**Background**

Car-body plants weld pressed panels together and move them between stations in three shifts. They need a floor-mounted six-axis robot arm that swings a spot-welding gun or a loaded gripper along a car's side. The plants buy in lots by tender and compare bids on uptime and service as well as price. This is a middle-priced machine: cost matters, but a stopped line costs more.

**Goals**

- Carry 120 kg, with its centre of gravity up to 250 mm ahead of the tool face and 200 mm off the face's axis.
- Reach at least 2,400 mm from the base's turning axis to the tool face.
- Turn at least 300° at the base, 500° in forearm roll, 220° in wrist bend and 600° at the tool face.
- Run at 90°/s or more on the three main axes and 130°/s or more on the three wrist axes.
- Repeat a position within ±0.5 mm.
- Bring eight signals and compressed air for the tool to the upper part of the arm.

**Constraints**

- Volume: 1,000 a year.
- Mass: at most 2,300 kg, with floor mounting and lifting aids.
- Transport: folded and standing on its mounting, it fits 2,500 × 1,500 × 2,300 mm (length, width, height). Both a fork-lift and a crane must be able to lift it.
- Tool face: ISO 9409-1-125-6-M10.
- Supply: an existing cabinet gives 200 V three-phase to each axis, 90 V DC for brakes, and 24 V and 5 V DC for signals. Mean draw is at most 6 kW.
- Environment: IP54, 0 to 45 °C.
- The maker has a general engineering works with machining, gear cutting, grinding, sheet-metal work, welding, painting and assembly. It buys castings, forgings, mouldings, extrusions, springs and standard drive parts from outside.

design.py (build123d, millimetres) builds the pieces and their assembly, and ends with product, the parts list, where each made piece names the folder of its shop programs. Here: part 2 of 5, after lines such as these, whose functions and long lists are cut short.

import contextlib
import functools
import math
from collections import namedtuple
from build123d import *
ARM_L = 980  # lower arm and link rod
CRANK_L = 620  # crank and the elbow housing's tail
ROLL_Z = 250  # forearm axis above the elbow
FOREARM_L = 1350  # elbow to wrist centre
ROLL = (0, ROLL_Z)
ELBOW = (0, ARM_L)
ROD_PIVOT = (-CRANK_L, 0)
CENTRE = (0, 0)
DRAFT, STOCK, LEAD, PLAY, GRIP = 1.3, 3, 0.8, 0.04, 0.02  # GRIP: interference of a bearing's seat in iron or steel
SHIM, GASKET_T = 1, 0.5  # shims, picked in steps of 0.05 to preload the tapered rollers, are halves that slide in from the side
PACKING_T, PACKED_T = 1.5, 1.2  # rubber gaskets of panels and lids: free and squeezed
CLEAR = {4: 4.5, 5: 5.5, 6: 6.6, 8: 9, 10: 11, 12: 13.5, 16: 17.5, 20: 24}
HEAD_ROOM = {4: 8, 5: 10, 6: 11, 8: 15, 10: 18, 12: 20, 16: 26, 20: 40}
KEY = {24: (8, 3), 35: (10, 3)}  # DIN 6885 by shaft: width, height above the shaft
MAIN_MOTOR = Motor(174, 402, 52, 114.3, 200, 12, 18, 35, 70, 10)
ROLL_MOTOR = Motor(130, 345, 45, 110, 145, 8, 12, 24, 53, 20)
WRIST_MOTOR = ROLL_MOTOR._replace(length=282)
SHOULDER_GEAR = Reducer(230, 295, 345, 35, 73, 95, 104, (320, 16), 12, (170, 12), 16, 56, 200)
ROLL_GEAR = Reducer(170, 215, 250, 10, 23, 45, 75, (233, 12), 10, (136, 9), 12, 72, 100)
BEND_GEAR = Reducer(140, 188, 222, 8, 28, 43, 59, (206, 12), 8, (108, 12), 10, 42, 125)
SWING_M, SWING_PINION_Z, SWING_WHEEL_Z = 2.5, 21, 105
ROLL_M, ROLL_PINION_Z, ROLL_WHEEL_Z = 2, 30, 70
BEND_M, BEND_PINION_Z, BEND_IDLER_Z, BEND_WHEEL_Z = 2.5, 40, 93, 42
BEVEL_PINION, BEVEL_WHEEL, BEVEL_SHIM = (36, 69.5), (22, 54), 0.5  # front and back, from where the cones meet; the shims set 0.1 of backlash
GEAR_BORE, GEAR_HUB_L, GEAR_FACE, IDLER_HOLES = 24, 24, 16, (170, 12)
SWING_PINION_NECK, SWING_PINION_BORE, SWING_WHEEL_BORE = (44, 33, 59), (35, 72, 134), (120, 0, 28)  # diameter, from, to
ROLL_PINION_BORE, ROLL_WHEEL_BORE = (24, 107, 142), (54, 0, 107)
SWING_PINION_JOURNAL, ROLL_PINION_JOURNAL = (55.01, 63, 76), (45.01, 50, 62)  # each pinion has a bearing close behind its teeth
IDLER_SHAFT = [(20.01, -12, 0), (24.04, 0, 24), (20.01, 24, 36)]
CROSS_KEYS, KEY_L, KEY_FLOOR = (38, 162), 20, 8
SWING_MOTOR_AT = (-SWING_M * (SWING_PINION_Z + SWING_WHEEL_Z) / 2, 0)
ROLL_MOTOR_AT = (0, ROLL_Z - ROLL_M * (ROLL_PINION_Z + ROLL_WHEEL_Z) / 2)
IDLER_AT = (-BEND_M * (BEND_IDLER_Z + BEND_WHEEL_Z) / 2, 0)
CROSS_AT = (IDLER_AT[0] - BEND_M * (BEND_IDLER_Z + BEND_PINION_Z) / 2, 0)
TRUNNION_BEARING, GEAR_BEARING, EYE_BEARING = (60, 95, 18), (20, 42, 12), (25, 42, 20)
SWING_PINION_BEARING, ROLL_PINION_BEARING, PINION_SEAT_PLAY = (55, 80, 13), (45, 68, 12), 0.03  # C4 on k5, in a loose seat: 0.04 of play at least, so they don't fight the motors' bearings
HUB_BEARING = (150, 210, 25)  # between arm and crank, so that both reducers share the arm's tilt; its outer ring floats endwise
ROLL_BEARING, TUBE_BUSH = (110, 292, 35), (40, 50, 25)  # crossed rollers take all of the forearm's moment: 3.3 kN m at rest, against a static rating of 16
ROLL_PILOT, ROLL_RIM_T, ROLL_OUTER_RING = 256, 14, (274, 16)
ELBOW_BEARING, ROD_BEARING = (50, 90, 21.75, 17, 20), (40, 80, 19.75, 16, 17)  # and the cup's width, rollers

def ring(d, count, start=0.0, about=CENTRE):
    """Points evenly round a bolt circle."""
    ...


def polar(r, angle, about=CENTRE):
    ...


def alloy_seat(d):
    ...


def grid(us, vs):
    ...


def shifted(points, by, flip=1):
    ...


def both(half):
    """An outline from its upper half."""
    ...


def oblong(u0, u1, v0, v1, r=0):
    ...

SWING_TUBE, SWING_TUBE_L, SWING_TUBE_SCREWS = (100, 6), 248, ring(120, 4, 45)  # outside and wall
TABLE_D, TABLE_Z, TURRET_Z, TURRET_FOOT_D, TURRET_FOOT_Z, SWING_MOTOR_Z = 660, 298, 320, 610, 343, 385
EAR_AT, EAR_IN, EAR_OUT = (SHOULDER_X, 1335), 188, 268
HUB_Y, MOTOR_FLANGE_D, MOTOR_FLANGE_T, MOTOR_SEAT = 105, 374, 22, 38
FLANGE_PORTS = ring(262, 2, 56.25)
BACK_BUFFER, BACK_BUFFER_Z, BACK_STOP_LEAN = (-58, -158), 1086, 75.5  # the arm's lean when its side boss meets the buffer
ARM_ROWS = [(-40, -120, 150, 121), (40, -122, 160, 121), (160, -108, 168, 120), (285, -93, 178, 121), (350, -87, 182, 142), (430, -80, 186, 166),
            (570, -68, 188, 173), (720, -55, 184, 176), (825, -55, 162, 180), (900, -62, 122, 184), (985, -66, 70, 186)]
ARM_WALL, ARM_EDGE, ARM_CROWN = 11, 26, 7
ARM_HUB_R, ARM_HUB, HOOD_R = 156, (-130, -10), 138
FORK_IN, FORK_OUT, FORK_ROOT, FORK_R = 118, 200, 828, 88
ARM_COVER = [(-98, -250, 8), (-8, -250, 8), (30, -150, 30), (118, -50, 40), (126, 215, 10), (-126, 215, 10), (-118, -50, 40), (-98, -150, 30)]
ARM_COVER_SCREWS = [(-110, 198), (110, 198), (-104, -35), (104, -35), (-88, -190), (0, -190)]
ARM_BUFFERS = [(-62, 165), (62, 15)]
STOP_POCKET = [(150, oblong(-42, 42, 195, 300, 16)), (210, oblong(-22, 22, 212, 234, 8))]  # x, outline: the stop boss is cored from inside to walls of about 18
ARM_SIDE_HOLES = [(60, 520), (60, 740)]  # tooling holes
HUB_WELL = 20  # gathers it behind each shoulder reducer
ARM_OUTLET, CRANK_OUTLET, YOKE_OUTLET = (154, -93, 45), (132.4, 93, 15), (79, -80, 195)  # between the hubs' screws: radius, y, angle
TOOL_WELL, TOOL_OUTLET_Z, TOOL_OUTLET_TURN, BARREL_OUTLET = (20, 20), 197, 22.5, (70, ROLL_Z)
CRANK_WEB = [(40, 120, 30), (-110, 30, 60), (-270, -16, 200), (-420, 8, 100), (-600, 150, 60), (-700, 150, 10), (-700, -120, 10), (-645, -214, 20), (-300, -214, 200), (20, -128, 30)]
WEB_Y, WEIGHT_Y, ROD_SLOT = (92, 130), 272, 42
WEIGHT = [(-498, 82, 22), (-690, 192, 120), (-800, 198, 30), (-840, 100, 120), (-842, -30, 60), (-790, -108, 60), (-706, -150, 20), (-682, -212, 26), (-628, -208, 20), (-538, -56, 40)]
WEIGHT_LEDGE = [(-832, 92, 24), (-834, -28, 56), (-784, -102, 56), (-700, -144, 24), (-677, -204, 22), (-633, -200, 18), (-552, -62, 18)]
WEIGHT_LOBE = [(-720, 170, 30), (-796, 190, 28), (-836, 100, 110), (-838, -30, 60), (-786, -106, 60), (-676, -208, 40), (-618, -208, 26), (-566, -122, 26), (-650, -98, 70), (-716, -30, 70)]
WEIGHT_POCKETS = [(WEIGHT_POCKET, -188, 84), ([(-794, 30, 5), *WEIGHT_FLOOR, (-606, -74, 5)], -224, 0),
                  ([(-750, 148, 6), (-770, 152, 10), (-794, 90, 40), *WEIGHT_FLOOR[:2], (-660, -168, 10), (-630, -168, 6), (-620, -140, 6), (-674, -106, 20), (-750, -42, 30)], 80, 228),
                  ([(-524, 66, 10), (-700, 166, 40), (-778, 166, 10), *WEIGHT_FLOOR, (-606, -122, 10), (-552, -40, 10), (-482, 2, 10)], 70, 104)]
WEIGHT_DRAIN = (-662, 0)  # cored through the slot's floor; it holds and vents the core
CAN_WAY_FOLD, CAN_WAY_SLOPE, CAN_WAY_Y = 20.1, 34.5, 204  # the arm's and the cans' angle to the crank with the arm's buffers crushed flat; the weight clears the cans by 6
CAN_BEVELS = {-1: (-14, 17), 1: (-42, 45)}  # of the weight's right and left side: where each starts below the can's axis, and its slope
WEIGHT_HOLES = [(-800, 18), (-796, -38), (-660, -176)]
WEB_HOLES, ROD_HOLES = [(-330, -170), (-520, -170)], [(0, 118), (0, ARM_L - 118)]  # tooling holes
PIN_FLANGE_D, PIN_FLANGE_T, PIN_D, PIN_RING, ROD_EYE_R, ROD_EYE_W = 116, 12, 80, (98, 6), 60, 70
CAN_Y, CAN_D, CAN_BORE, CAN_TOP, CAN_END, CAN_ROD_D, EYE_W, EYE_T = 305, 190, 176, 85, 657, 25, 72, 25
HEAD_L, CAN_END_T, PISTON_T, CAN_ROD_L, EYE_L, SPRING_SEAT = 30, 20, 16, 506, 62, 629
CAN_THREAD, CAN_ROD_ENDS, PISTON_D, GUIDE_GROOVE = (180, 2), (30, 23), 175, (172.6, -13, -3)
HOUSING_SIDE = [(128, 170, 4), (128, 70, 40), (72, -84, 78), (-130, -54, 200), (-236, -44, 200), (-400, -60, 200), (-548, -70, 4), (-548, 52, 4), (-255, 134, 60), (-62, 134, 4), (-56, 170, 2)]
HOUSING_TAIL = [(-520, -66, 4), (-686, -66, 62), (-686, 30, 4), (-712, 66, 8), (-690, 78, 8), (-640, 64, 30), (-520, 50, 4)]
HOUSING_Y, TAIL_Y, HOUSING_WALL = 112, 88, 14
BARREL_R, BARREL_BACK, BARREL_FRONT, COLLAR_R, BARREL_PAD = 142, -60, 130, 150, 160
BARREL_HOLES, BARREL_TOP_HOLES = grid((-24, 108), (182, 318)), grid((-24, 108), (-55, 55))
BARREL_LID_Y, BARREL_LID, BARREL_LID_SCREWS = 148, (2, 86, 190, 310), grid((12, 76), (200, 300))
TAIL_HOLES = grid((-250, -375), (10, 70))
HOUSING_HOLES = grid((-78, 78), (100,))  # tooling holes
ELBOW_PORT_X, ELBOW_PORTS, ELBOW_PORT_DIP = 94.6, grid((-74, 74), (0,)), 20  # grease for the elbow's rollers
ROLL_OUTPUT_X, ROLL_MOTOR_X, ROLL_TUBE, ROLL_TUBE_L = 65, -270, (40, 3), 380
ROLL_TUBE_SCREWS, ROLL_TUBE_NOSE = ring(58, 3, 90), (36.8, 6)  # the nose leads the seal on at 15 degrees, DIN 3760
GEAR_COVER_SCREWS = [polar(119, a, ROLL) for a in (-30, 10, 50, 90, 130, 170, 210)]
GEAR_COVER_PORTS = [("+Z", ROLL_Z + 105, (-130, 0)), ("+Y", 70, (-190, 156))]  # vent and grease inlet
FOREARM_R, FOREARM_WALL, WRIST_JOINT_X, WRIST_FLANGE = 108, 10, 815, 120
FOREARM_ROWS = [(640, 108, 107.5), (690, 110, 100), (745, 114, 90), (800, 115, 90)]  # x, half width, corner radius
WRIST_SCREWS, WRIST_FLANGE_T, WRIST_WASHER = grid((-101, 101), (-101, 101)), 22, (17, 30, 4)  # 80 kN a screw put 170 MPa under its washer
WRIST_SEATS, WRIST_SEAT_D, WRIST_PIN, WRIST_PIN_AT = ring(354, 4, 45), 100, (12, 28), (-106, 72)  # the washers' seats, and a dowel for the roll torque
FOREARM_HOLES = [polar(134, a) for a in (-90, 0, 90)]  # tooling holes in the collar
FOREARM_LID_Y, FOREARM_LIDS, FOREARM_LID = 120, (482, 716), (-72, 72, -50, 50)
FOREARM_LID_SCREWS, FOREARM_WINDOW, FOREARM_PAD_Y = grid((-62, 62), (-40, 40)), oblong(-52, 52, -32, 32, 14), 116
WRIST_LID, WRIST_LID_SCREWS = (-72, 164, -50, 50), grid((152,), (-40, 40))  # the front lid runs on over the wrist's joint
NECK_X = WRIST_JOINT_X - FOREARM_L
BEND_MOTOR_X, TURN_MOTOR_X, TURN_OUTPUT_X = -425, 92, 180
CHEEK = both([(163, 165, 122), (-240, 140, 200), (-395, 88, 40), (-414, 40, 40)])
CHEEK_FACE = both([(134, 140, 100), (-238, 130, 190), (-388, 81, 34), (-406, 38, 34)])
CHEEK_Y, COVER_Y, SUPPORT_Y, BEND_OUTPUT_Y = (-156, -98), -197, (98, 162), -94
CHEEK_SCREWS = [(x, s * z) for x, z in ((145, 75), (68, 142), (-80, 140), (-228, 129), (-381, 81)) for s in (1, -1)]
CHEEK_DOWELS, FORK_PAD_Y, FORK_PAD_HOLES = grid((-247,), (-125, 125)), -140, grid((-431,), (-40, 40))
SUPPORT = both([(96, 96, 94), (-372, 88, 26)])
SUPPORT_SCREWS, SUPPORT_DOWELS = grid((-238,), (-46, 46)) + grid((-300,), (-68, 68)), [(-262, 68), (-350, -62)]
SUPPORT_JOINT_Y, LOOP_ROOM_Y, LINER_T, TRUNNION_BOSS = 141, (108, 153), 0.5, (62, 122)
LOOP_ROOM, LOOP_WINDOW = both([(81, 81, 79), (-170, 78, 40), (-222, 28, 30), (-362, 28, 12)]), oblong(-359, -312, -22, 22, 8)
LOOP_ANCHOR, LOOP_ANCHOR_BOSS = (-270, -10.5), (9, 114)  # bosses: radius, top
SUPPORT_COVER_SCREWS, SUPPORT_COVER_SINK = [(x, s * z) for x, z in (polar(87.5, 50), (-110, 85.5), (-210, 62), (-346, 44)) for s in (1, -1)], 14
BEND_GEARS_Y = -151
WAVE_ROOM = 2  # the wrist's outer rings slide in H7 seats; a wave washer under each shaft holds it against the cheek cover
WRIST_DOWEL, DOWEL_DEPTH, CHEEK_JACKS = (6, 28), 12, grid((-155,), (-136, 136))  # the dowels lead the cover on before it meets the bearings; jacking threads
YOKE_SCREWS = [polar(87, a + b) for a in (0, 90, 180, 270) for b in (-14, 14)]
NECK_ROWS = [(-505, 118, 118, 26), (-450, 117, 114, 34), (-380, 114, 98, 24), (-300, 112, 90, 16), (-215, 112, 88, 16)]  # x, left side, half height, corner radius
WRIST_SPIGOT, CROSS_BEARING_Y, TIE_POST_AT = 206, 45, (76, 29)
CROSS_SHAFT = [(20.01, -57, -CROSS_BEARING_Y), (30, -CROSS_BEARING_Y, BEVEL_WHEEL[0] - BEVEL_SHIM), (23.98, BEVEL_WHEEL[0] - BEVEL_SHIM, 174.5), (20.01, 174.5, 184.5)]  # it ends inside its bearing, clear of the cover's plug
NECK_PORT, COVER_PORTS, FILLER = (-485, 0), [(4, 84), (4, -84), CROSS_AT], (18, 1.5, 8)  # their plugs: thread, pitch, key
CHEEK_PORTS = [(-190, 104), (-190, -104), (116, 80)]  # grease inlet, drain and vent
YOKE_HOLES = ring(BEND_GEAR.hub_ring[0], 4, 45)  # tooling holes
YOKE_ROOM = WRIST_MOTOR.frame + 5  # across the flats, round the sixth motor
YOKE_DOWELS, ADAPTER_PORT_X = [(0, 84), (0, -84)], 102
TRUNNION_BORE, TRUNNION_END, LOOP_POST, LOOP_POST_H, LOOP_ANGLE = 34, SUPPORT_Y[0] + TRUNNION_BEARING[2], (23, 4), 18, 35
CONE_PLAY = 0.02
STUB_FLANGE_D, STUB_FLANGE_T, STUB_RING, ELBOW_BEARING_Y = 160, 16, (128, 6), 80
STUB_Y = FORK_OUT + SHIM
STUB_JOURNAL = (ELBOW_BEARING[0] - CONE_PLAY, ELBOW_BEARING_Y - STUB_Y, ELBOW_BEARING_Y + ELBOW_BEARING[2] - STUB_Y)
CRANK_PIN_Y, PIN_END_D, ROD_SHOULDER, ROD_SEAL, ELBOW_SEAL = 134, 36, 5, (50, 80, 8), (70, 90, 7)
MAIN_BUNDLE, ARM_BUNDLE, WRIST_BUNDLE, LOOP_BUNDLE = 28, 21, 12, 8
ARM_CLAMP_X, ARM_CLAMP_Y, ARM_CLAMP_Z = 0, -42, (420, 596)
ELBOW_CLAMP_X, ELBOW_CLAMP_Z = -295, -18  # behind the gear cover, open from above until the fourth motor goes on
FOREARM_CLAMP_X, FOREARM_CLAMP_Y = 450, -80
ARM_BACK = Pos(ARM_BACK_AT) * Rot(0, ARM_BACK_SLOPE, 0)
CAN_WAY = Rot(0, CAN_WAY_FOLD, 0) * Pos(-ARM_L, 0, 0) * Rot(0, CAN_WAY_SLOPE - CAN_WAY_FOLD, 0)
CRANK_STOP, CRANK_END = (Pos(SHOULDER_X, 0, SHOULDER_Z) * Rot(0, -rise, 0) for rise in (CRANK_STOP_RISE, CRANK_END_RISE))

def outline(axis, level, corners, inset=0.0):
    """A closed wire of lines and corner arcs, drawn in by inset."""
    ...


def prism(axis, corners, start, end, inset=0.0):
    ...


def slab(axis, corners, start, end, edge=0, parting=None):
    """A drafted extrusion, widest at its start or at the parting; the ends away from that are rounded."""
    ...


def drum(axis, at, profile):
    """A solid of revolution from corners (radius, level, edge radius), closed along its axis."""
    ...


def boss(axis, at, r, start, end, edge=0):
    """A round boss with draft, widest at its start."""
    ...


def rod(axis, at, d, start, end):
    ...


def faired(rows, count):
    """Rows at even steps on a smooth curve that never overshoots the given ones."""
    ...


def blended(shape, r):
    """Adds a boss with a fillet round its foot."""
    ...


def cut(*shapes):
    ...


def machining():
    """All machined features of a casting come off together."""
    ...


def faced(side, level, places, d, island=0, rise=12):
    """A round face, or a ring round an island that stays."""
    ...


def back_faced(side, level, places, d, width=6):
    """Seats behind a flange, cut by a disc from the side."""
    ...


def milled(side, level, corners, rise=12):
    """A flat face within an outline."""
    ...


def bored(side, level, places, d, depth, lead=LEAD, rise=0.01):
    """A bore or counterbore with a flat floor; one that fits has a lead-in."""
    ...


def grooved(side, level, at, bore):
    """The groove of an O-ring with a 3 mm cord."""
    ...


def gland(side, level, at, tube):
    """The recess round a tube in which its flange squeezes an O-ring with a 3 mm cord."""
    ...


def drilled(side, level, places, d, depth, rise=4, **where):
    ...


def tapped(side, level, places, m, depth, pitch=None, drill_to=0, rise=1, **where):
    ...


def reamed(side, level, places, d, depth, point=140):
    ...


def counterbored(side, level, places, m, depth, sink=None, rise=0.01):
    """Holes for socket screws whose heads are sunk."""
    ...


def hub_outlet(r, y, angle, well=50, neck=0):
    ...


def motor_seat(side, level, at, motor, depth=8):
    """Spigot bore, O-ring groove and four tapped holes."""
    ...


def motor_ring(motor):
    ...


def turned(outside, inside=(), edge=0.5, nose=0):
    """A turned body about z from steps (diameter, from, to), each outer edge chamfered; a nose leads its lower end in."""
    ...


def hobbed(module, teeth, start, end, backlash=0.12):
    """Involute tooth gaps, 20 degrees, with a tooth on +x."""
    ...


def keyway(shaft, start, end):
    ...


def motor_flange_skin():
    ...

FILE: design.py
def make_motor_flange():
    with BuildPart() as flange, machining():
        add(motor_flange_skin())
        faced("-Z", 0, [CENTRE], MOTOR_FLANGE_D + 6, island=280)
        bored("-Z", 0, [CENTRE], SHOULDER_GEAR.body, 10)
        faced("+Z", MOTOR_SEAT, [CENTRE], 246)
        faced("+Z", MOTOR_FLANGE_T, [CENTRE], MOTOR_FLANGE_D + 6, island=294)
        bored("+Z", MOTOR_SEAT, [CENTRE], MAIN_MOTOR.spigot, 8)
        grooved("+Z", MOTOR_SEAT, CENTRE, motor_ring(MAIN_MOTOR))
        tapped("+Z", MOTOR_SEAT, ring(MAIN_MOTOR.circle, 4, 45), 12, 20, drill_to=22.5)
        drilled("+Z", MOTOR_FLANGE_T, ring(*SHOULDER_GEAR.case_ring, 11.25), CLEAR[12], 24)
        tapped("+Z", 31, FLANGE_PORTS, 10, 19, pitch=1)
    return flange.part


def arm_body(inset=0, rows=slice(None)):
    sections = [outline("Z", z, both([(front, 0, 900), (front - ARM_CROWN, half, ARM_EDGE), (back + 4, half, ARM_EDGE), (back, 0, 300)]), inset)
                for z, back, front, half in faired(ARM_ROWS, 31)[rows]]
    return Solid.make_loft(sections)


def crank_way(inset=0):
    """The room in which the crank swings beside the arm's hub."""
    return prism("Y", [(0, 0, 0), (-22, 128, 0), (-125, 310, 0), (-300, 310, 0), (-300, -300, 0), (300, -300, 0), (300, -60, 0), (60, -60, 0)], ARM_HUB[1] + inset, 200, inset)


@functools.cache
def lower_arm_skin():
    with BuildPart() as skin:
        add(arm_body())
        add(ARM_BACK * prism("X", ARM_COVER, 0, 24))
        stop = Solid.make_loft([outline("X", 160, oblong(-56, 56, 180, 316, 20)), outline("X", 228, oblong(-34, 34, 200, 240, 14))], ruled=True)
        blended(stop.fillet(10, stop.edges().group_by(Axis.X)[-1]), 20)
        cut(crank_way())
        cut(drum("Y", CENTRE, [(HOOD_R - 1, ARM_HUB[1], 0), (HOOD_R + 3, 160, 0)]))
        add(boss("Y", CENTRE, ARM_HUB_R, ARM_HUB[1], ARM_HUB[0], edge=6))
        cut(prism("X", [(ARM_HUB[1], -70, 0), (ARM_HUB[1], -20, 22), (123, -20, 34), (123, 30, 0), (150, 30, 0), (150, -70, 0)], 60, 200))
        add(slab("Y", [(-60, 190, 10), (-124, 236, 12), (-124, 290, 12), (-60, 390, 10)], -104, -132, edge=6))
        add(Rot(0, BACK_STOP_LEAN, 0) * prism("Y", oblong(-269, -217, 6, 52, 5), -104, -172))
        for s in (1, -1):
            add(boss("Y", ELBOW, FORK_R, s * 100, s * (FORK_OUT + STOCK), edge=8))
        cut(prism("X", oblong(-FORK_IN, FORK_IN, FORK_ROOT, 1200, 44), -200, 250))
        cut(prism("Y", [(-90, 700, 0), (70, FORK_ROOT + 10, 0), (70, 900, 0), (-90, 900, 0)], -FORK_IN + 2, FORK_IN - 2))
    return skin.part


@functools.cache
def lower_arm_room():
    with BuildPart() as room:  # inside
        add(arm_body(ARM_WALL, slice(6, 26)))
        cut(crank_way(-ARM_WALL))
        cut(prism("Y", [(-90, 686, 0), (62, FORK_ROOT - 12, 0), (62, 900, 0), (-90, 900, 0)], -FORK_IN - 9, FORK_IN + 9))
        cut(*[ARM_BACK * rod("X", at, 24, 1, 26) for at in ARM_COVER_SCREWS])
        add(ARM_BACK * prism("X", [(-76, -340, 20), (-22, -340, 20), (-14, -150, 40), (84, -20, 40), (84, 180, 30), (-84, 180, 30), (-84, -20, 40), (-76, -150, 40)], -50, 40))
        cut(*[ARM_BACK * prism("X", shifted(oblong(-34, 34, -27, 27, 18), (y + math.copysign(7, y), z)), -50, 22) for y, z in ARM_BUFFERS])
        add(prism("Z", oblong(-10, 120, -70, 70, 30), 730, 880))
        add(Solid.make_loft([outline("X", x, corners) for x, corners in STOP_POCKET], ruled=True))
        for z in ARM_CLAMP_Z:
            cut(prism("Y", oblong(ARM_CLAMP_X, ARM_CLAMP_X + 16, z - 18, z + 18, 3), -190, 190))
        add(drum("Y", CENTRE, [(132, -64, 8), (132, -44, 8), (97, -44, 0), (97, -33, 0), (102, -33, 0), (102.5, 20, 0)]))
        add(prism("Y", [(-96, 50, 10), (142, -10, 10), (148, 190, 10), (-70, 190, 10)], -104, -28) - rod("Y", CENTRE, 252, -110, 0))
        add(prism("Y", oblong(60, 148, 70, 190, 10), -30, 104) - rod("Y", CENTRE, 2 * (HOOD_R + 15), -40, 110))
        add([prism("Y", [(-40, 800, 10), (120, 800, 10), (92, 924, 10), (-44, 924, 10)], s * 131, s * 166) - rod("Y", ELBOW, 160, -200, 200) for s in (1, -1)])
        add(rod("Y", ELBOW, 70 - 2 * STOCK, -230, 230))
        add(drum("Y", CENTRE, [(113, -150, 0), (112, -HUB_Y - STOCK, 0), (58, -HUB_Y - STOCK, 0), (55, HUB_WELL - HUB_Y, 3)]))
    return room.part


def make_lower_arm():
    with BuildPart() as arm, machining():
        add(lower_arm_skin())
        cut(lower_arm_room())
        bored("-Y", ARM_HUB[0], [CENTRE], SHOULDER_GEAR.output, -ARM_HUB[0] - HUB_Y)
        tapped("-Y", -HUB_Y, ring(*SHOULDER_GEAR.hub_ring), 16, 31.5, drill_to=35)
        tapped("-Y", HUB_WELL - HUB_Y, [CENTRE], 10, 10, pitch=1, drill_to=26)
        bored("+Y", ARM_HUB[1], [CENTRE], HUB_BEARING[1], HUB_BEARING[2] + 1)
        hub_outlet(*ARM_OUTLET)
        for side, s in (("-Y", -1), ("+Y", 1)):
            faced(side, s * FORK_OUT, [ELBOW], 2 * FORK_R + 4)
            bored(side, s * FORK_OUT, [ELBOW], 70, FORK_OUT - FORK_IN + 1)
            tapped(side, s * FORK_OUT, ring(*STUB_RING, 0, ELBOW), 10, 22)
            drilled(side, s * 178, ARM_SIDE_HOLES, 9, 24)
        tapped("-X", 0, ARM_COVER_SCREWS, 6, 12, frame=ARM_BACK)
        tapped("-X", 0, ARM_BUFFERS, 10, 16, drill_to=25, frame=ARM_BACK)
        tapped("-X", ARM_CLAMP_X, [p for z in ARM_CLAMP_Z for p in clamp_holes(ARM_BUNDLE, (ARM_CLAMP_Y, z), 0)], 6, 19)
    return arm.part


def can_way(s, inset=0):
    """The room that a balancer takes beside the weight when the crank folds against the arm."""
    start, slope = CAN_BEVELS[s]
    foot = start - (CAN_Y - CAN_WAY_Y) / math.tan(math.radians(slope))
    return CAN_WAY * prism("X", [(s * CAN_WAY_Y, 200, 0), (s * CAN_WAY_Y, start, 100), (s * CAN_Y, foot, 0), (s * CAN_Y, 200, 0)], 0, CAN_END, inset)


def bevelled(body, s, edge):
    """A side of the weight, sloped off for its balancer, with the rim rounded."""
    body = (body - can_way(s)).solid()
    side = Shell([face for face in body.faces() if s * face.normal_at().Y > 0.5])
    return body.fillet(edge, [e for e in side.edges() if sum(e in face.edges() for face in side.faces()) == 1])


@functools.cache
def crank_skin():
    parting = sum(WEB_Y) / 2
    with BuildPart() as skin:
        add(slab("Y", CRANK_WEB, *WEB_Y, edge=7, parting=parting))
        add(drum("Y", CENTRE, [(78, -38, 0), (78.6, -13, 0), (84.2, -13, 0), (85, 20, 4), (104, 22, 8), (106, 50, 3), (120, 52, 5), (121, 72, 2), (132, 73, 4), (133, parting, 0), (132.5, WEB_Y[1] + 1, 3)]))
        weight = slab("Y", WEIGHT, -WEIGHT_Y + 36, WEB_Y[1] + 2, parting=parting)
        add(bevelled(weight.fillet(11, weight.edges().group_by(Axis.Y)[-1]), -1, 11))
        add(slab("Y", WEIGHT_LEDGE, -200, -WEIGHT_Y, edge=14))
        add(bevelled(slab("Y", WEIGHT_LOBE, parting, WEIGHT_Y), 1, 20))
        add(Solid.make_loft([outline("Y", 96, [(-400, -6, 6), (-560, 100, 6), (-560, -70, 6)]), outline("Y", -30, [(-516, 10, 6), (-560, 50, 6), (-560, -30, 6)])], ruled=True))
        add(slab("Y", [(-110, -60, 10), (-110, -156, 10), (-300, -208, 150), (-420, -208, 10), (-420, -172, 10), (-300, -166, 100)], 96, 89, edge=3))
        add(boss("Y", ROD_PIVOT, 64, WEB_Y[1], CRANK_PIN_Y + STOCK))
        cut(slab("Y", [(-768, 36, 6), (-762, -4, 6), (-684, -12, 4)], -WEIGHT_Y - 1, -WEIGHT_Y + 12, edge=3))
        cut(drum("Y", CENTRE, [(113, 150, 0), (112, HUB_Y + STOCK, 0), (58, HUB_Y + STOCK, 0), (55, HUB_Y - HUB_WELL, 3)]))
        cut(drum("Y", CENTRE, [(58, -44, 0), (55, 66, 8)]))
    return skin.part


def rod_way(corners):
    """The slot of a link rod's eye, with the boss on which the bearings are clamped."""
    return prism("Y", corners, -ROD_SLOT, ROD_SLOT) - rod("Y", ROD_PIVOT, 49, -ROD_SLOT - 1, -ROD_EYE_W / 2 - 1 + STOCK)


@functools.cache
def crank_room():
    with BuildPart() as room:
        add(rod_way([(-900, 70, 0), (-690, -22, 20), (-668, -68, 40), (-400, -68, 0), (-400, 240, 0), (-900, 240, 0)]))
        add(rod("Y", ROD_PIVOT, PIN_D - 2 * STOCK, 0, 160))
        add(CRANK_END.inverse() * prism("Z", shifted(both([(0, 88, 4), (-44, 88, 8), (-91, 41, 8)]), SWING_MOTOR_AT), SWING_MOTOR_Z, SWING_MOTOR_Z + MAIN_MOTOR.length + 4))
        rib = prism("Y", oblong(-CRANK_L, -500, -14, 14), -WEIGHT_Y, 60) + rod("Y", ROD_PIVOT, 56, -WEIGHT_Y, 0) + rod("Y", ROD_PIVOT, 124, 0, WEIGHT_Y)
        rib += prism("Y", oblong(-CRANK_L - 14, -CRANK_L + 14, -130, 130), -WEIGHT_Y, 0)
        add([prism("Y", corners, start, end) - rib - can_way(1, -15) for corners, start, end in WEIGHT_POCKETS])
        add(rod("Z", WEIGHT_DRAIN, 32, -236, -110))
    return room.part


def rod_pin_seat(level):
    faced("+Y", level, [ROD_PIVOT], 132)
    bored("+Y", level, [ROD_PIVOT], PIN_D, level - ROD_SLOT + 1)
    faced("+Y", -ROD_EYE_W / 2 - 1, [ROD_PIVOT], 49.5, rise=6)
    bored("+Y", -ROD_EYE_W / 2 - 1, [ROD_PIVOT], PIN_END_D, 32, lead=0)
    tapped("+Y", level, ring(*PIN_RING, 0, ROD_PIVOT), 8, 18)

def make_crank():
    with BuildPart() as crank, machining():
        add(crank_skin())
        cut(crank_room())
        bored("+Y", WEB_Y[1] + 1, [CENTRE], SHOULDER_GEAR.output, WEB_Y[1] + 1 - HUB_Y)
        tapped("+Y", HUB_Y, ring(*SHOULDER_GEAR.hub_ring), 16, 31.5, drill_to=35)
        tapped("+Y", HUB_Y - HUB_WELL, [CENTRE], 10, 10, pitch=1, drill_to=26)
        rod_pin_seat(CRANK_PIN_Y)
        faced("-Y", ARM_HUB[1] - HUB_BEARING[2], [CENTRE], 164)
        faced("-Y", ARM_HUB[1], [CENTRE], 194, island=HUB_BEARING[0] + GRIP, rise=HUB_BEARING[2] + 1)
        hub_outlet(*CRANK_OUTLET)
        drilled("+Y", WEB_Y[1], WEB_HOLES, 9, 44)
        for side, s in (("-Y", -1), ("+Y", 1)):
            bored(side, s * WEIGHT_Y, WEIGHT_HOLES, 26, 2, lead=0)
            tapped(side, s * (WEIGHT_Y - 2), WEIGHT_HOLES, 12, 20)
    return crank.part


@functools.cache
def link_rod_skin():
    half = ROD_EYE_W / 2 + STOCK
    with BuildPart() as skin:
        add(slab("Y", oblong(-33, 33, 20, ARM_L - 20, 8), -25, 25, edge=5, parting=0))
        for s in (1, -1):
            cut(slab("Y", oblong(-20, 20, 95, ARM_L - 95, 18), s * 26, s * 11, edge=6))
        for at in (CENTRE, ELBOW):
            add(drum("Y", at, [(ROD_EYE_R - 1, -half, 6), (ROD_EYE_R, 0, 0), (ROD_EYE_R - 1, half, 6)]))
            cut(drum("Y", at, [(36, -half - 1, 0), (34.5, 0, 0), (36, half + 1, 0)]))
    return skin.part


def make_link_rod():
    with BuildPart() as link, machining():
        add(link_rod_skin())
        for side, s in (("-Y", -1), ("+Y", 1)):
            faced(side, s * ROD_EYE_W / 2, [CENTRE, ELBOW], 2 * ROD_EYE_R + 4)
            bored(side, s * ROD_EYE_W / 2, [CENTRE, ELBOW], ROD_BEARING[1] - GRIP, ROD_EYE_W / 2 - ROD_SHOULDER)
        drilled("+Y", 11, ROD_HOLES, 9, 24)
    return link.part


@functools.cache
def elbow_housing_skin():
    with BuildPart() as skin:
        add(slab("Y", [(u, v, max(r, 12)) for u, v, r in HOUSING_SIDE], -HOUSING_Y + 3, HOUSING_Y - 3, edge=6, parting=0))
        add(slab("Y", [(u, v, max(r, 9)) for u, v, r in HOUSING_TAIL], -TAIL_Y + 3, TAIL_Y - 3, edge=5, parting=0))
        add(drum("X", ROLL, [(129, BARREL_BACK - STOCK, 0), (130, -50, 0), (BARREL_R, -48, 8), (BARREL_R, 92, 4), (COLLAR_R, 98, 4), (COLLAR_R, BARREL_FRONT + STOCK, 0)]))
        add(boss("Y", ROD_PIVOT, 63.5, 0, TAIL_Y + STOCK))
        add(boss("Y", ROD_PIVOT, 58, -70, -TAIL_Y - 6, edge=5))
        for s in (1, -1):
            add(boss("Y", CENTRE, 66, s * 100, s * (HOUSING_Y + STOCK)))
            add(slab("Y", oblong(-205, 50, 84, 126, 8), s * 100, s * (HOUSING_Y - 1)))
            for x in sorted({x for x, _ in BARREL_HOLES}):
                add(slab("Y", oblong(x - 14, x + 14, 178, 322, 12), s * 100, s * (BARREL_PAD - 6), edge=4))
            for at in BARREL_HOLES:
                add(boss("Y", at, 16.5, s * 100, s * BARREL_PAD, edge=2))
            for x in sorted({x for x, _ in TAIL_HOLES}):
                add(slab("Y", oblong(x - 13, x + 13, -4, 84, 12), s * 100, s * HOUSING_Y))
        for x in sorted({x for x, _ in BARREL_TOP_HOLES}):
            add(slab("Z", oblong(x - 14, x + 14, -60, 60, 12), 360, ROLL_Z + BARREL_PAD - 3, edge=4))
        for at in BARREL_TOP_HOLES:
            add(drum("Z", at, [(21, 360, 0), (16.5, ROLL_Z + BARREL_PAD + 2, 2)]))
        add(slab("Y", oblong(*BARREL_LID, 6), -110, -BARREL_LID_Y - STOCK))
    return skin.part


@functools.cache
def elbow_housing_room():
    inner = HOUSING_Y - HOUSING_WALL
    with BuildPart() as room:
        add(prism("Y", [(BARREL_BACK - STOCK, 260, 0), (BARREL_BACK - STOCK, 112, 0), (-72, 60, 10), (-80, -38, 10), (-236, -28, 100), (-400, -44, 100), (-532, -52, 10), (-532, 260, 0)], -inner, inner))
        add(prism("Y", [(170, 62, 0), (-100, 84, 10), (-165, -20, 0), (-165, -120, 0), (170, -120, 0)], -56, 56))
        add(rod_way([(-760, -110, 0), (-356, -110, 0), (-356, -34, 0), (-530, 2, 0), (-530, 110, 0), (-668, 110, 0), (-668, 50, 0), (-690, 24, 0), (-760, 24, 0)]))
        add(prism("X", oblong(-92, 92, 60, 150, 12), -46, 110) - drum("X", ROLL, [(139, -60, 0), (139, 80, 0), (COLLAR_R - 2, 90, 0), (COLLAR_R - 2, 120, 0)]))
        add(rod("Y", ROD_PIVOT, PIN_D - 2 * STOCK, 0, 125))
        add([rod("Y", CENTRE, 78, s * 68, s * 145) for s in (1, -1)])
        add(drum("X", ROLL, [(104.5, -100, 0), (104.5, 23, 0), (127, 23, 0), (127, 90, 0), (125, 90, 0), (125, 170, 0)]))
        add(prism("Y", oblong(*BARREL_LID, 30), -175, -90, inset=22))
        cut(prism("Z", oblong(ELBOW_CLAMP_X - 18, ELBOW_CLAMP_X + 18, -40, 40, 6), -60, ELBOW_CLAMP_Z))
    return room.part


def make_elbow_housing():
    seat_x = ROLL_OUTPUT_X - ROLL_GEAR.back
    with BuildPart() as housing, machining():
        add(elbow_housing_skin())
        cut(elbow_housing_room())
        for side, s in (("-Y", -1), ("+Y", 1)):
            faced(side, s * HOUSING_Y, [CENTRE], 140)
            bored(side, s * HOUSING_Y, [CENTRE], alloy_seat(ELBOW_BEARING[1]), HOUSING_Y - ELBOW_BEARING_Y)
            tapped(side, s * BARREL_PAD, BARREL_HOLES, 10, 18)
            tapped(side, s * HOUSING_Y, TAIL_HOLES, 8, 17)
        rod_pin_seat(TAIL_Y)
        faced("+X", BARREL_FRONT, [ROLL], 2 * COLLAR_R + 6)
        bored("+X", BARREL_FRONT, [ROLL], ROLL_BEARING[1] + 0.5, ROLL_RIM_T, lead=0)
        bored("+X", BARREL_FRONT - ROLL_RIM_T, [ROLL], ROLL_PILOT, 27)
        tapped("+X", BARREL_FRONT - ROLL_RIM_T, ring(*ROLL_OUTER_RING, 0, ROLL), 8, 18, drill_to=21)
        tapped("+X", ELBOW_PORT_X, ELBOW_PORTS, 10, 9, pitch=1, drill_to=58, frame=Rot(0, ELBOW_PORT_DIP, 0))
        faced("+X", seat_x, [ROLL], ROLL_GEAR.rim + 2, rise=4)
        bored("+X", seat_x, [ROLL], ROLL_GEAR.body, ROLL_GEAR.length - ROLL_GEAR.back + 2)
        tapped("+X", seat_x, ring(*ROLL_GEAR.case_ring, 15, ROLL), 10, 22)
        faced("-X", BARREL_BACK, [ROLL], 270, rise=5)
        bored("-X", BARREL_BACK, [ROLL], ROLL_GEAR.body, 8)
        tapped("-X", BARREL_BACK, GEAR_COVER_SCREWS, 8, 18)
        drilled("+X", BARREL_FRONT - 2, HOUSING_HOLES, 9, 20)
        drilled("-X", BARREL_BACK - 6, HOUSING_HOLES, 9, 22)
        tapped("+Z", ROLL_Z + BARREL_PAD + 2, BARREL_TOP_HOLES, 10, 18)
        milled("-Y", -BARREL_LID_Y, oblong(-2, 88, 184, 316))
        tapped("-Y", -BARREL_LID_Y, BARREL_LID_SCREWS, 6, 14)
        tapped("+Y", BARREL_R, [BARREL_OUTLET], 10, 11, pitch=1, drill_to=18)
        tapped("+Z", ELBOW_CLAMP_Z, clamp_holes(ARM_BUNDLE, (ELBOW_CLAMP_X, 0), 90), 6, 14)
    return housing.part


@functools.cache
def gear_cover_skin():
    with BuildPart() as skin:
        add(drum("X", ROLL, [(110.3, BARREL_BACK + 6, 0), (110.5, BARREL_BACK + STOCK, 0), (133, BARREL_BACK + STOCK, 0), (132, -92, 6), (106, -96, 6), (104, -164, 16), (48, -172, 10),
                             (42, ROLL_MOTOR_X - STOCK, 0)]))
        add(slab("X", shifted(oblong(-72, 72, -72, 72, 22), ROLL_MOTOR_AT), -84, ROLL_MOTOR_X - STOCK))
        for angle in (30, 70, 110, 150):
            add(boss("X", polar(96, angle, ROLL), 14, -90, -176, edge=4))
    return skin.part


@functools.cache
def gear_cover_room():
    with BuildPart() as room:
        add(drum("X", ROLL, [(94, -20, 0), (92, -154, 12), (24, -158, 4), (24, -235, 0), (17, -240, 0), (17, -300, 0)]))
        add(drum("X", ROLL_MOTOR_AT, [(50, -95, 4), (50, -157, 3), (31, -157, 0), (31, -172, 0), (51, -172, 3), (52, -300, 0)]))
    return room.part


def make_gear_cover():
    with BuildPart() as cover, machining():
        add(gear_cover_skin())
        cut(gear_cover_room())
        faced("+X", BARREL_BACK, [ROLL], 274, island=ROLL_GEAR.body - PLAY)
        milled("-X", ROLL_MOTOR_X, oblong(-80, 80, 70, 300))
        motor_seat("-X", ROLL_MOTOR_X, ROLL_MOTOR_AT, ROLL_MOTOR)
        bored("-X", -172, [ROLL_MOTOR_AT], ROLL_PINION_BEARING[1] + PINION_SEAT_PLAY, 16)
        gland("-X", ROLL_MOTOR_X, ROLL, ROLL_TUBE[0])
        bored("-X", ROLL_MOTOR_X, [ROLL], ROLL_TUBE[0] + 0.2, 36, lead=0)
        for side, level, at in GEAR_COVER_PORTS:
            tapped(side, level, [at], 10, 11, pitch=1, drill_to=27)
        tapped("-X", ROLL_MOTOR_X, shifted(ROLL_TUBE_SCREWS, ROLL), 5, 12)
        counterbored("-X", -98, GEAR_COVER_SCREWS, 8, 42, sink=8)
    return cover.part


def forearm_body(inset=0):
    """The tube swells to a square round the fifth motor."""
    return Solid.make_loft([outline("X", x, oblong(-half, half, -half, half, r), inset + 0.6 * (x == FOREARM_ROWS[0][0])) for x, half, r in faired(FOREARM_ROWS, 7)])


@functools.cache
def forearm_skin():
    with BuildPart() as skin:
        add(drum("X", CENTRE, [(58, BARREL_FRONT - 6, 0), (58.2, BARREL_FRONT - STOCK, 0), (96, BARREL_FRONT - STOCK, 0), (97, BARREL_FRONT + 3, 2), (COLLAR_R, BARREL_FRONT + 3, 2), (COLLAR_R, 150, 8), (FOREARM_R, 160, 22), (FOREARM_R, 798, 0)]))
        add(forearm_body())
        add(prism("X", oblong(-WRIST_FLANGE, WRIST_FLANGE, -WRIST_FLANGE, WRIST_FLANGE, 24), WRIST_JOINT_X - WRIST_FLANGE_T - 2, WRIST_JOINT_X + STOCK))
        for x in FOREARM_LIDS:
            add(slab("Y", shifted(oblong(-75, 75, -53, 53, 8), (x, 0)), 80, FOREARM_LID_Y + STOCK))
        add(slab("Y", oblong(240, 272, -54, 54, 14), 80, FOREARM_PAD_Y, edge=3))
    return skin.part


@functools.cache
def forearm_room():
    with BuildPart() as room:
        inner = FOREARM_R - FOREARM_WALL
        add(drum("X", CENTRE, [(46, 86, 0), (46, 148, 6), (inner, 148, 20), (inner, 860, 0)]))
        cut(*[Rot(angle, 0, 0) * slab("X", oblong(54, 106, -14, 14, 13), 140, 172, edge=3) for angle in range(0, 360, 360 // ROLL_GEAR.hub_ring[1])])
        for x in FOREARM_LIDS:
            add(prism("Y", shifted(FOREARM_WINDOW, (x, 0)), 70, 150))
        cut(prism("Y", oblong(FOREARM_CLAMP_X - 18, FOREARM_CLAMP_X + 18, -34, 34, 6), -110, FOREARM_CLAMP_Y))
    return room.part


def make_forearm():
    with BuildPart() as forearm, machining():
        add(forearm_skin())
        cut(forearm_room())
        milled("+X", WRIST_JOINT_X, oblong(-125, 125, -125, 125))
        bored("+X", WRIST_JOINT_X, [CENTRE], WRIST_SPIGOT, 8)
        drilled("+X", WRIST_JOINT_X, WRIST_SCREWS, CLEAR[16], WRIST_FLANGE_T + 1)
        back_faced("-X", WRIST_JOINT_X - WRIST_FLANGE_T, WRIST_SEATS, WRIST_SEAT_D)
        reamed("+X", WRIST_JOINT_X, [WRIST_PIN_AT], WRIST_PIN[0] + 0.1, WRIST_PIN[1] / 2 + 1, point=118)  # a twist drill in a jig; the pin slides in
        faced("-X", BARREL_FRONT, [CENTRE], 200, island=ROLL_BEARING[0] - PLAY)
        tapped("-X", BARREL_FRONT, ring(*ROLL_GEAR.hub_ring), 12, 31)
        for x in FOREARM_LIDS:
            milled("+Y", FOREARM_LID_Y, shifted(oblong(-76, 76, -56, 56), (x, 0)))
        drilled("-X", BARREL_FRONT + 3, FOREARM_HOLES, 9, 24)
        tapped("+Y", FOREARM_LID_Y, [p for x in FOREARM_LIDS for p in shifted(FOREARM_LID_SCREWS, (x, 0))], 6, 14)
        tapped("+Y", FOREARM_PAD_Y, grid((256,), (-40, 40)), 10, 14)
        tapped("+Y", FOREARM_CLAMP_Y, clamp_holes(WRIST_BUNDLE, (FOREARM_CLAMP_X, 0), 90), 6, 13)
    return forearm.part


@functools.cache
def wrist_fork_skin():
    with BuildPart() as skin:
        add(Solid.make_loft([outline("X", x, oblong(-118, left, -half, half, r)) for x, left, half, r in faired(NECK_ROWS, 9)]))
        add(prism("X", oblong(-WRIST_FLANGE, WRIST_FLANGE, -WRIST_FLANGE, WRIST_FLANGE, 24), NECK_X - STOCK, NECK_X + 34))
        add(rod("X", CENTRE, WRIST_SPIGOT + 2 * STOCK, NECK_X - 6, NECK_X))
        cut(prism("Y", oblong(-376, 0, -150, 150), SUPPORT_Y[0] + STOCK, 200), prism("Y", oblong(-300, 0, -150, 150), -200, 200) - prism("Y", both([(-216, 89, 22), (-320, 96, 0)]), -200, 200))
        add(slab("Y", CHEEK, CHEEK_Y[0] - STOCK, CHEEK_Y[1], edge=14))
        add(slab("Y", oblong(-442, -380, -52, 52, 10), -100, FORK_PAD_Y, edge=6))
        add(slab("Y", oblong(-494, -470, -52, 52, 8), 105, FOREARM_LID_Y + PACKED_T))
    return skin.part


@functools.cache
def wrist_fork_room():
    with BuildPart() as room:  # motor pocket, gear rooms and cable way
        add(prism("Y", CHEEK, -190, CHEEK_Y[1] - 12, inset=19))
        cut(rod("Y", CENTRE, 232, -90, BEND_OUTPUT_Y - BEND_GEAR.seat - STOCK))
        cut(rod("Y", IDLER_AT, 64, -90, BEND_GEARS_Y + 1))
        add(rod("Y", CENTRE, BEND_GEAR.body - 2 * STOCK, -130, -60))
        add(prism("Y", oblong(-310, -229, -70, 70, 20), -130, 58))
        add(drum("Y", CROSS_AT, [(58, -130, 0), (58, -90, 0)]))
        add(prism("Y", both([(-296, 72, 10), (-400, 80, 12)]), -100, CROSS_BEARING_Y - 1))
        add([prism("Y", oblong(-398, -320, s * 32, s * 70, 10), 30, 82) for s in (1, -1)])
        add(drum("X", CENTRE, [(96, NECK_X - 40, 0), (95, BEND_MOTOR_X - STOCK, 4), (52, BEND_MOTOR_X - STOCK, 0), (52, CROSS_AT[0], 0)]))
        add(prism("Z", [(-440, 68, 0), (-318, 68, 24), (-318, 130, 0), (-366, 130, 0), (-366, 93, 8), (-440, 93, 0)], -20, 20))
    return room.part


def make_wrist_fork():
    seat_y = BEND_OUTPUT_Y - BEND_GEAR.seat
    with BuildPart() as fork, machining():
        add(wrist_fork_skin())
        cut(wrist_fork_room())
        milled("-Y", CHEEK_Y[0], oblong(-420, 170, -175, 175))
        faced("-Y", seat_y, [CENTRE], 240, rise=6)
        bored("-Y", seat_y, [CENTRE], BEND_GEAR.body, 23)
        bored("-Y", BEND_GEARS_Y + 1, [IDLER_AT], GEAR_BEARING[1], GEAR_BEARING[2] - 1 + WAVE_ROOM)
        bored("-Y", CROSS_BEARING_Y - 1, [CROSS_AT], GEAR_BEARING[1], GEAR_BEARING[2] + 1 + WAVE_ROOM)
        tapped("-Y", seat_y, ring(*BEND_GEAR.case_ring, 15), 8, 17, drill_to=18.5)
        tapped("-Y", CHEEK_Y[0], CHEEK_SCREWS, 6, 15)
        reamed("-Y", CHEEK_Y[0], CHEEK_DOWELS, 6, DOWEL_DEPTH)
        milled("+Y", SUPPORT_Y[0], oblong(-375, -205, -125, 125), rise=6)
        tapped("+Y", SUPPORT_Y[0], SUPPORT_SCREWS, 10, 25)
        tapped("+Y", CHEEK_Y[1], CHEEK_PORTS, 10, 15, pitch=1)
        reamed("+Y", SUPPORT_Y[0], SUPPORT_DOWELS, 6, DOWEL_DEPTH)
        faced("-X", NECK_X, [CENTRE], 330, island=WRIST_SPIGOT - PLAY)
        faced("-X", BEND_MOTOR_X, [CENTRE], 178, rise=6)
        motor_seat("-X", BEND_MOTOR_X, CENTRE, WRIST_MOTOR)
        tapped("-X", BEND_MOTOR_X, [TIE_POST_AT], 6, 12)
        tapped("-X", NECK_X, WRIST_SCREWS, 16, 32, drill_to=36)
        reamed("-X", NECK_X, [WRIST_PIN_AT], WRIST_PIN[0], WRIST_PIN[1] / 2)
        tapped("-Y", -118, [NECK_PORT], FILLER[0], 12, pitch=FILLER[1], drill_to=26)
        tapped("-Y", FORK_PAD_Y, FORK_PAD_HOLES, 8, 14)
        tapped("+Y", FOREARM_LID_Y + PACKED_T, shifted(WRIST_LID_SCREWS, (FOREARM_LIDS[1] - FOREARM_L, 0)), 6, 15)
    return fork.part


@functools.cache
def cheek_cover_skin():
    return Solid.make_loft([outline("Y", CHEEK_Y[0] + STOCK, CHEEK), outline("Y", -181, CHEEK, 0.7), outline("Y", COVER_Y, CHEEK_FACE)], ruled=True)


@functools.cache
def cheek_cover_room():
    with BuildPart() as room:
        add(Solid.make_loft([outline("Y", CHEEK_Y[0] + STOCK + 1, CHEEK, 18.4), outline("Y", -176, CHEEK, 19), outline("Y", COVER_Y + 8, CHEEK_FACE, 17)], ruled=True))
        cut(*[boss("Y", at, 30, COVER_Y + 6, BEND_GEARS_Y - GEAR_HUB_L - 1) for at in (CENTRE, IDLER_AT, CROSS_AT)])
    return room.part


def make_cheek_cover():
    shafts, seat_y = [CENTRE, IDLER_AT, CROSS_AT], BEND_GEARS_Y - GEAR_HUB_L
    with BuildPart() as cover, machining():
        add(cheek_cover_skin())
        cut(cheek_cover_room())
        milled("+Y", CHEEK_Y[0] - GASKET_T, oblong(-420, 170, -175, 175))
        bored("+Y", seat_y - 1, shafts, GEAR_BEARING[1], GEAR_BEARING[2] - 1)
        bored("+Y", seat_y - GEAR_BEARING[2], shafts, 34, 1, lead=0)
        reamed("+Y", CHEEK_Y[0] - GASKET_T, CHEEK_DOWELS, 6, CHEEK_Y[0] - COVER_Y - 1)
        counterbored("-Y", COVER_Y, CHEEK_SCREWS, 6, 42, sink=23)
        bored("-Y", COVER_Y, CHEEK_JACKS, HEAD_ROOM[4], 18, lead=0)
        tapped("+Y", CHEEK_Y[0] - GASKET_T, CHEEK_JACKS, 6, 25)
        tapped("-Y", COVER_Y, COVER_PORTS, FILLER[0], 12, pitch=FILLER[1], drill_to=23)
    return cover.part


def loop_room(floor, inset=0):
    """The hollow of the left cheek or of its cover, from its floor to beyond the joint."""
    toward = math.copysign(1, SUPPORT_JOINT_Y - floor)
    section = lambda y: outline("Y", y, LOOP_ROOM, inset + toward * (SUPPORT_JOINT_Y - y) * math.tan(math.radians(2)))
    return Solid.make_loft([section(floor + toward * inset), section(SUPPORT_JOINT_Y + toward * (STOCK + 1))], ruled=True)


def support_body(start, end):
    return slab("Y", SUPPORT, SUPPORT_Y[0] - STOCK, SUPPORT_Y[1], edge=20) & prism("Y", oblong(-400, 120, -120, 120), start, end)


@functools.cache
def support_cheek_skin():
    with BuildPart() as skin:
        add(support_body(0, SUPPORT_JOINT_Y + STOCK))
        cut(loop_room(LOOP_ROOM_Y[0]))
        add([boss("Y", at, r, LOOP_ROOM_Y[0] - 1, top + 2) for at, (r, top) in ((CENTRE, TRUNNION_BOSS), (LOOP_ANCHOR, LOOP_ANCHOR_BOSS))])
        cut(boss("Y", CENTRE, 43, 130, 90), slab("Y", LOOP_WINDOW, 110, 90))
    return skin.part


def make_support_cheek():
    thick = SUPPORT_JOINT_Y - SUPPORT_Y[0]
    with BuildPart() as cheek, machining():
        add(support_cheek_skin())
        milled("-Y", SUPPORT_Y[0], oblong(-380, 105, -105, 105))
        bored("-Y", SUPPORT_Y[0], [CENTRE], TRUNNION_BEARING[1], TRUNNION_BEARING[2] + 1)
        reamed("-Y", SUPPORT_Y[0], SUPPORT_DOWELS, 6, 18)
        milled("+Y", SUPPORT_JOINT_Y, oblong(-380, 105, -105, 105))
        for at, (r, top) in ((CENTRE, TRUNNION_BOSS), (LOOP_ANCHOR, LOOP_ANCHOR_BOSS)):
            faced("+Y", top, [at], 2 * r + 6)
        drilled("+Y", SUPPORT_JOINT_Y, SUPPORT_DOWELS, CLEAR[6], thick - 17)
        drilled("+Y", SUPPORT_JOINT_Y, SUPPORT_SCREWS, CLEAR[10], thick + 1)
        tapped("+Y", SUPPORT_JOINT_Y, SUPPORT_COVER_SCREWS, 4, 11)
        tapped("+Y", LOOP_ANCHOR_BOSS[1], [LOOP_ANCHOR], 5, 12, drill_to=17)
    return cheek.part


@functools.cache
def support_cover_skin():
    return support_body(SUPPORT_JOINT_Y + GASKET_T - STOCK, 200).solid()


def make_support_cover():
    thick = SUPPORT_Y[1] - SUPPORT_JOINT_Y
    with BuildPart() as cover, machining():
        add(support_cover_skin())
        cut(loop_room(LOOP_ROOM_Y[1]))
        milled("-Y", SUPPORT_JOINT_Y + GASKET_T, oblong(-380, 105, -105, 105))
        bored("+Y", SUPPORT_Y[1], SUPPORT_SCREWS, HEAD_ROOM[10], thick, lead=0)  # it comes off over the heads of the cheek's screws
        counterbored("+Y", SUPPORT_Y[1], SUPPORT_COVER_SCREWS, 4, thick, sink=SUPPORT_COVER_SINK)
        tapped("+Y", SUPPORT_Y[1], [CENTRE], FILLER[0], 12, pitch=FILLER[1], drill_to=15)  # for greasing the cables
    return cover.part


def loop_liner(floor):
    tape = (loop_room(floor) - loop_room(floor, LINER_T)) & prism("Y", oblong(LOOP_ANCHOR[0] + 12, 120, -120, 120), floor, SUPPORT_JOINT_Y + GASKET_T * (floor > SUPPORT_JOINT_Y))
    return glide_tape(tape - rod("Y", CENTRE, 2 * TRUNNION_BOSS[0] + 2, 0, TRUNNION_BOSS[1]))


def octagon(flats, corners):
    a, b = flats / 2, corners / math.sqrt(2) - flats / 2
    return both([(a, b, 4), (b, a, 4), (-b, a, 4), (-a, b, 4)])


@functools.cache
def wrist_yoke_skin():
    with BuildPart() as skin:
        add(slab("Y", both([(80, 84, 14), (-80, 80, 78)]), CHEEK_Y[1] + 2, 92, edge=6, parting=0))
        add(drum("X", CENTRE, [(135, -90, 0), (135, 8, 60), (94.5, 76, 0), (94.5, 90, 0)]), mode=Mode.INTERSECT)
        add(drum("X", CENTRE, [(95, 62, 5), (95, TURN_MOTOR_X + STOCK, 0)]))
        add(drum("Y", CENTRE, [(37, 85, 0), (36.6, SUPPORT_Y[0] + STOCK, 0), (33.4, SUPPORT_Y[0] + STOCK, 0), (33, TRUNNION_END, 0)]))
        add(boss("Y", CENTRE, 76.5, -86, BEND_OUTPUT_Y - 6))
        cut(drum("Y", CENTRE, [(67.5, BEND_OUTPUT_Y - 10, 0), (67, BEND_OUTPUT_Y - 2, 0)]))
    return skin.part


@functools.cache
def wrist_yoke_room():
    with BuildPart() as room:
        add(prism("X", octagon(YOKE_ROOM, 170), -120, 150))
        add(prism("Z", [(-120, -67, 0), (-30, -67, 20), (66, 0, 8), (-30, 67, 20), (-120, 67, 0)], -120, 120))
        add(drum("Y", CENTRE, [(TRUNNION_BORE / 2 + 5, 60, 0), (TRUNNION_BORE / 2 + 5, 84, 0), (TRUNNION_BORE / 2, 90, 0), (TRUNNION_BORE / 2, 140, 0)]))
        add(prism("X", oblong(56, 83, -13, 13, 5), -120, 0))  # the motor's leads slide in along this channel
    return room.part


def make_wrist_yoke():
    with BuildPart() as yoke, machining():
        add(wrist_yoke_skin())
        cut(wrist_yoke_room())
        faced("+X", TURN_MOTOR_X, [CENTRE], 196)
        tapped("+X", TURN_MOTOR_X, YOKE_SCREWS, 8, 18)
        reamed("+X", TURN_MOTOR_X, YOKE_DOWELS, 6, 9)
        bored("-Y", BEND_OUTPUT_Y - 6, [CENTRE], BEND_GEAR.output, 6)
        tapped("-Y", BEND_OUTPUT_Y, ring(*BEND_GEAR.hub_ring), 10, 14.5, drill_to=17.5)
        tapped("-Y", BEND_OUTPUT_Y, YOKE_HOLES, 10, 11, pitch=1, drill_to=28)
        drilled("-Y", BEND_OUTPUT_Y, [CENTRE], 16, YOKE_OUTLET[1] - BEND_OUTPUT_Y + 3)
        hub_outlet(*YOKE_OUTLET, well=6, neck=40)
        drilled("+Y", 92, YOKE_HOLES, 9, 26)
        faced("+Y", SUPPORT_Y[0], [CENTRE], 104, island=TRUNNION_BEARING[0] + GRIP, rise=22)
        tapped("+Y", TRUNNION_END, [LOOP_POST], 5, 11, frame=Rot(0, -LOOP_ANGLE, 0))
    return yoke.part


# Turned pieces, along z
def gear_d(module, teeth):
    return module * (teeth + 2)


def make_swing_tube():
    with BuildPart() as tube:  # guards the cables through axis 1
        turned([(134, -8, 0), (SWING_TUBE[0] - PLAY, 0, SWING_TUBE_L)], [(SWING_TUBE[0] - 2 * SWING_TUBE[1], -8, SWING_TUBE_L)], edge=1)
        drilled("-Z", -8, SWING_TUBE_SCREWS, CLEAR[6], 9)
    return tube.part


def make_swing_pinion():
    with BuildPart() as pinion:
        turned([(gear_d(SWING_M, SWING_PINION_Z), 0, 33), SWING_PINION_NECK, (60, 59, 63), SWING_PINION_JOURNAL, (52, 76, 134)], [(0, 0, 72), SWING_PINION_BORE])
        drilled("-Z", 0, [CENTRE], CLEAR[8], 73)
        hobbed(SWING_M, SWING_PINION_Z, 0, 33)
        keyway(MAIN_MOTOR.shaft, 86, 134)
    return pinion.part


def make_swing_wheel():
    with BuildPart() as wheel:
        turned([(gear_d(SWING_M, SWING_WHEEL_Z), 0, 28)], [SWING_WHEEL_BORE])
        drilled("+Z", 28, ring(142, 6), CLEAR[8], 29)
        hobbed(SWING_M, SWING_WHEEL_Z, 0, 28)
    return wheel.part

def make_roll_pinion():
    with BuildPart() as pinion:
        turned([(gear_d(ROLL_M, ROLL_PINION_Z), 0, 29), (50, 29, 50), ROLL_PINION_JOURNAL, (42, 62, 142)], [(0, 0, 107), ROLL_PINION_BORE])
        drilled("-Z", 0, [CENTRE], CLEAR[8], 108)
        hobbed(ROLL_M, ROLL_PINION_Z, 0, 29)
        keyway(ROLL_MOTOR.shaft, 114, 142)
    return pinion.part


def make_roll_wheel():
    with BuildPart() as wheel:
        turned([(90, 0, 82), (gear_d(ROLL_M, ROLL_WHEEL_Z), 82, 107)], [ROLL_WHEEL_BORE])
        drilled("+Z", 107, ring(72, 6), CLEAR[8], 108)
        hobbed(ROLL_M, ROLL_WHEEL_Z, 82, 107)
    return wheel.part


def bend_gear(teeth, keyed=True):
    low, high = (GEAR_HUB_L - GEAR_FACE) / 2, (GEAR_HUB_L + GEAR_FACE) / 2
    with BuildPart() as gear:
        turned([(35, 0, low), (gear_d(BEND_M, teeth), low, high), (35, high, GEAR_HUB_L)], [(GEAR_BORE, 0, GEAR_HUB_L)])
        hobbed(BEND_M, teeth, low, high)
        if keyed:
            keyway(GEAR_BORE, 0, GEAR_HUB_L)
        else:
            drilled("+Z", high, ring(*IDLER_HOLES), 30, GEAR_FACE + 1)
    return gear.part


def make_bend_pinion():
    return bend_gear(BEND_PINION_Z)


def make_bend_idler():
    return bend_gear(BEND_IDLER_Z, keyed=False)


def make_bend_wheel():
    return bend_gear(BEND_WHEEL_Z)


def make_roll_hub():
    out, face = ROLL_OUTPUT_X, BARREL_FRONT - ROLL_BEARING[2]
    with BuildPart() as hub:  # between the fourth reducer and the forearm's bearing
        turned([(184, out - 6, face), (ROLL_BEARING[0] - PLAY, face, face + 6)],
               [(ROLL_GEAR.output, out - 6, out), (62, out, out + 7), (TUBE_BUSH[1] - GRIP, out + 7, out + 8 + TUBE_BUSH[2]), (44, out + 8 + TUBE_BUSH[2], face + 6)])
        drilled("+Z", face, ring(*ROLL_GEAR.hub_ring), CLEAR[12], face - out + 1)
    return hub.part


def make_cross_shaft():
    with BuildPart() as shaft:
        turned(CROSS_SHAFT)
        for z in CROSS_KEYS:
            with BuildSketch(Plane.YZ.offset(KEY_FLOOR)):
                with Locations((0, z)):
                    SlotOverall(KEY_L, KEY[GEAR_BORE][0], rotation=90)
            extrude(amount=6, mode=Mode.SUBTRACT)
    return shaft.part


def make_cross_spacer():
    with BuildPart() as spacer:
        turned([(32, BEVEL_WHEEL[1], -BEND_GEARS_Y)], [(24.4, BEVEL_WHEEL[1], -BEND_GEARS_Y)])
    return spacer.part


def make_idler_shaft():
    with BuildPart() as shaft:  # pressed into the idler
        turned(IDLER_SHAFT)
    return shaft.part


def eye_journal(level):
    """The shoulder and journal of a balancer's eye bearing, measured from the seat at level."""
    inner = CAN_Y - EYE_BEARING[2] / 2 - level
    return [(31, inner - 5, inner), (EYE_BEARING[0], inner, inner + EYE_BEARING[2] - 0.3)]


def make_elbow_stub():
    pin = eye_journal(STUB_Y)
    with BuildPart() as stub:
        turned([STUB_JOURNAL, (70 - PLAY, STUB_JOURNAL[2], 0), (STUB_FLANGE_D, 0, STUB_FLANGE_T), (52, STUB_FLANGE_T, pin[0][1]), *pin], edge=1)
        counterbored("+Z", STUB_FLANGE_T, ring(*STUB_RING), 10, STUB_FLANGE_T, sink=10)
        tapped("+Z", pin[1][2], [CENTRE], 10, 21)
    return stub.part


def make_ear_pin():
    pin = eye_journal(EAR_OUT)
    with BuildPart() as ear:
        turned([(40 - PLAY, -50, 0), (62, 0, pin[0][1]), *pin], edge=1)
        tapped("+Z", pin[1][2], [CENTRE], 10, 21)
        tapped("-Z", -50, [CENTRE], 12, 24)
    return ear.part


def rod_journal(level):
    return ROD_BEARING[0] - CONE_PLAY, -ROD_EYE_W / 2 - level, ROD_EYE_W / 2 + 1 - level


def rod_pin(level):
    _, start, shoulder = journal = rod_journal(level)
    with BuildPart() as pin:
        turned([(PIN_END_D - 0.02, -66 - level, start), journal, (49, shoulder, shoulder + 8), (PIN_D - PLAY, shoulder + 8, 0), (PIN_FLANGE_D, 0, PIN_FLANGE_T)], edge=1, nose=6)
        counterbored("+Z", PIN_FLANGE_T, ring(*PIN_RING), 8, PIN_FLANGE_T, sink=7)
        tapped("+Z", PIN_FLANGE_T, [CENTRE], 16, 24, pitch=1.5, drill_to=PIN_FLANGE_T + level + 3)  # for the grease nipple, or for a puller
        drilled("+X", ROD_BEARING[0] / 2, [(0, -level)], 4, 15)  # lets the grease out between the two bearings
    return pin.part


def make_crank_pin():
    return rod_pin(CRANK_PIN_Y + SHIM)


def make_tail_pin():
    return rod_pin(TAIL_Y + SHIM)


def make_rod_spacer():
    wide = ROD_EYE_W / 2 + 1 - ROD_SHOULDER - ROD_BEARING[2]
    with BuildPart() as spacer:  # the seal runs on it
        turned([(ROD_SEAL[0], 0, wide)], [(40.1, 0, wide)])
    return spacer.part


def make_can_tube():
    top, end, thread = CAN_TOP + 8, CAN_END - CAN_END_T, CAN_TOP + HEAD_L + 8
    with BuildPart() as tube:
        turned([(CAN_D, top, end)], [(CAN_THREAD[0], top, thread), (CAN_BORE, thread, end)])
    return tube.part


def make_can_head():
    with BuildPart() as head:
        turned([(CAN_D, CAN_TOP, CAN_TOP + 8), (177, CAN_TOP + 8, CAN_TOP + 13), (CAN_THREAD[0], CAN_TOP + 13, CAN_TOP + HEAD_L)], edge=1.5)
        drilled("-Z", CAN_TOP, [(0, 60)], 5, HEAD_L + 1)  # air hole
    return head.part


def make_can_end():
    with BuildPart() as end:
        turned([(96, SPRING_SEAT - 12, SPRING_SEAT), (CAN_BORE - 0.6, SPRING_SEAT, CAN_END - CAN_END_T), (CAN_D, CAN_END - CAN_END_T, CAN_END)], [(28, SPRING_SEAT - 12, CAN_END)], edge=2)
    return end.part
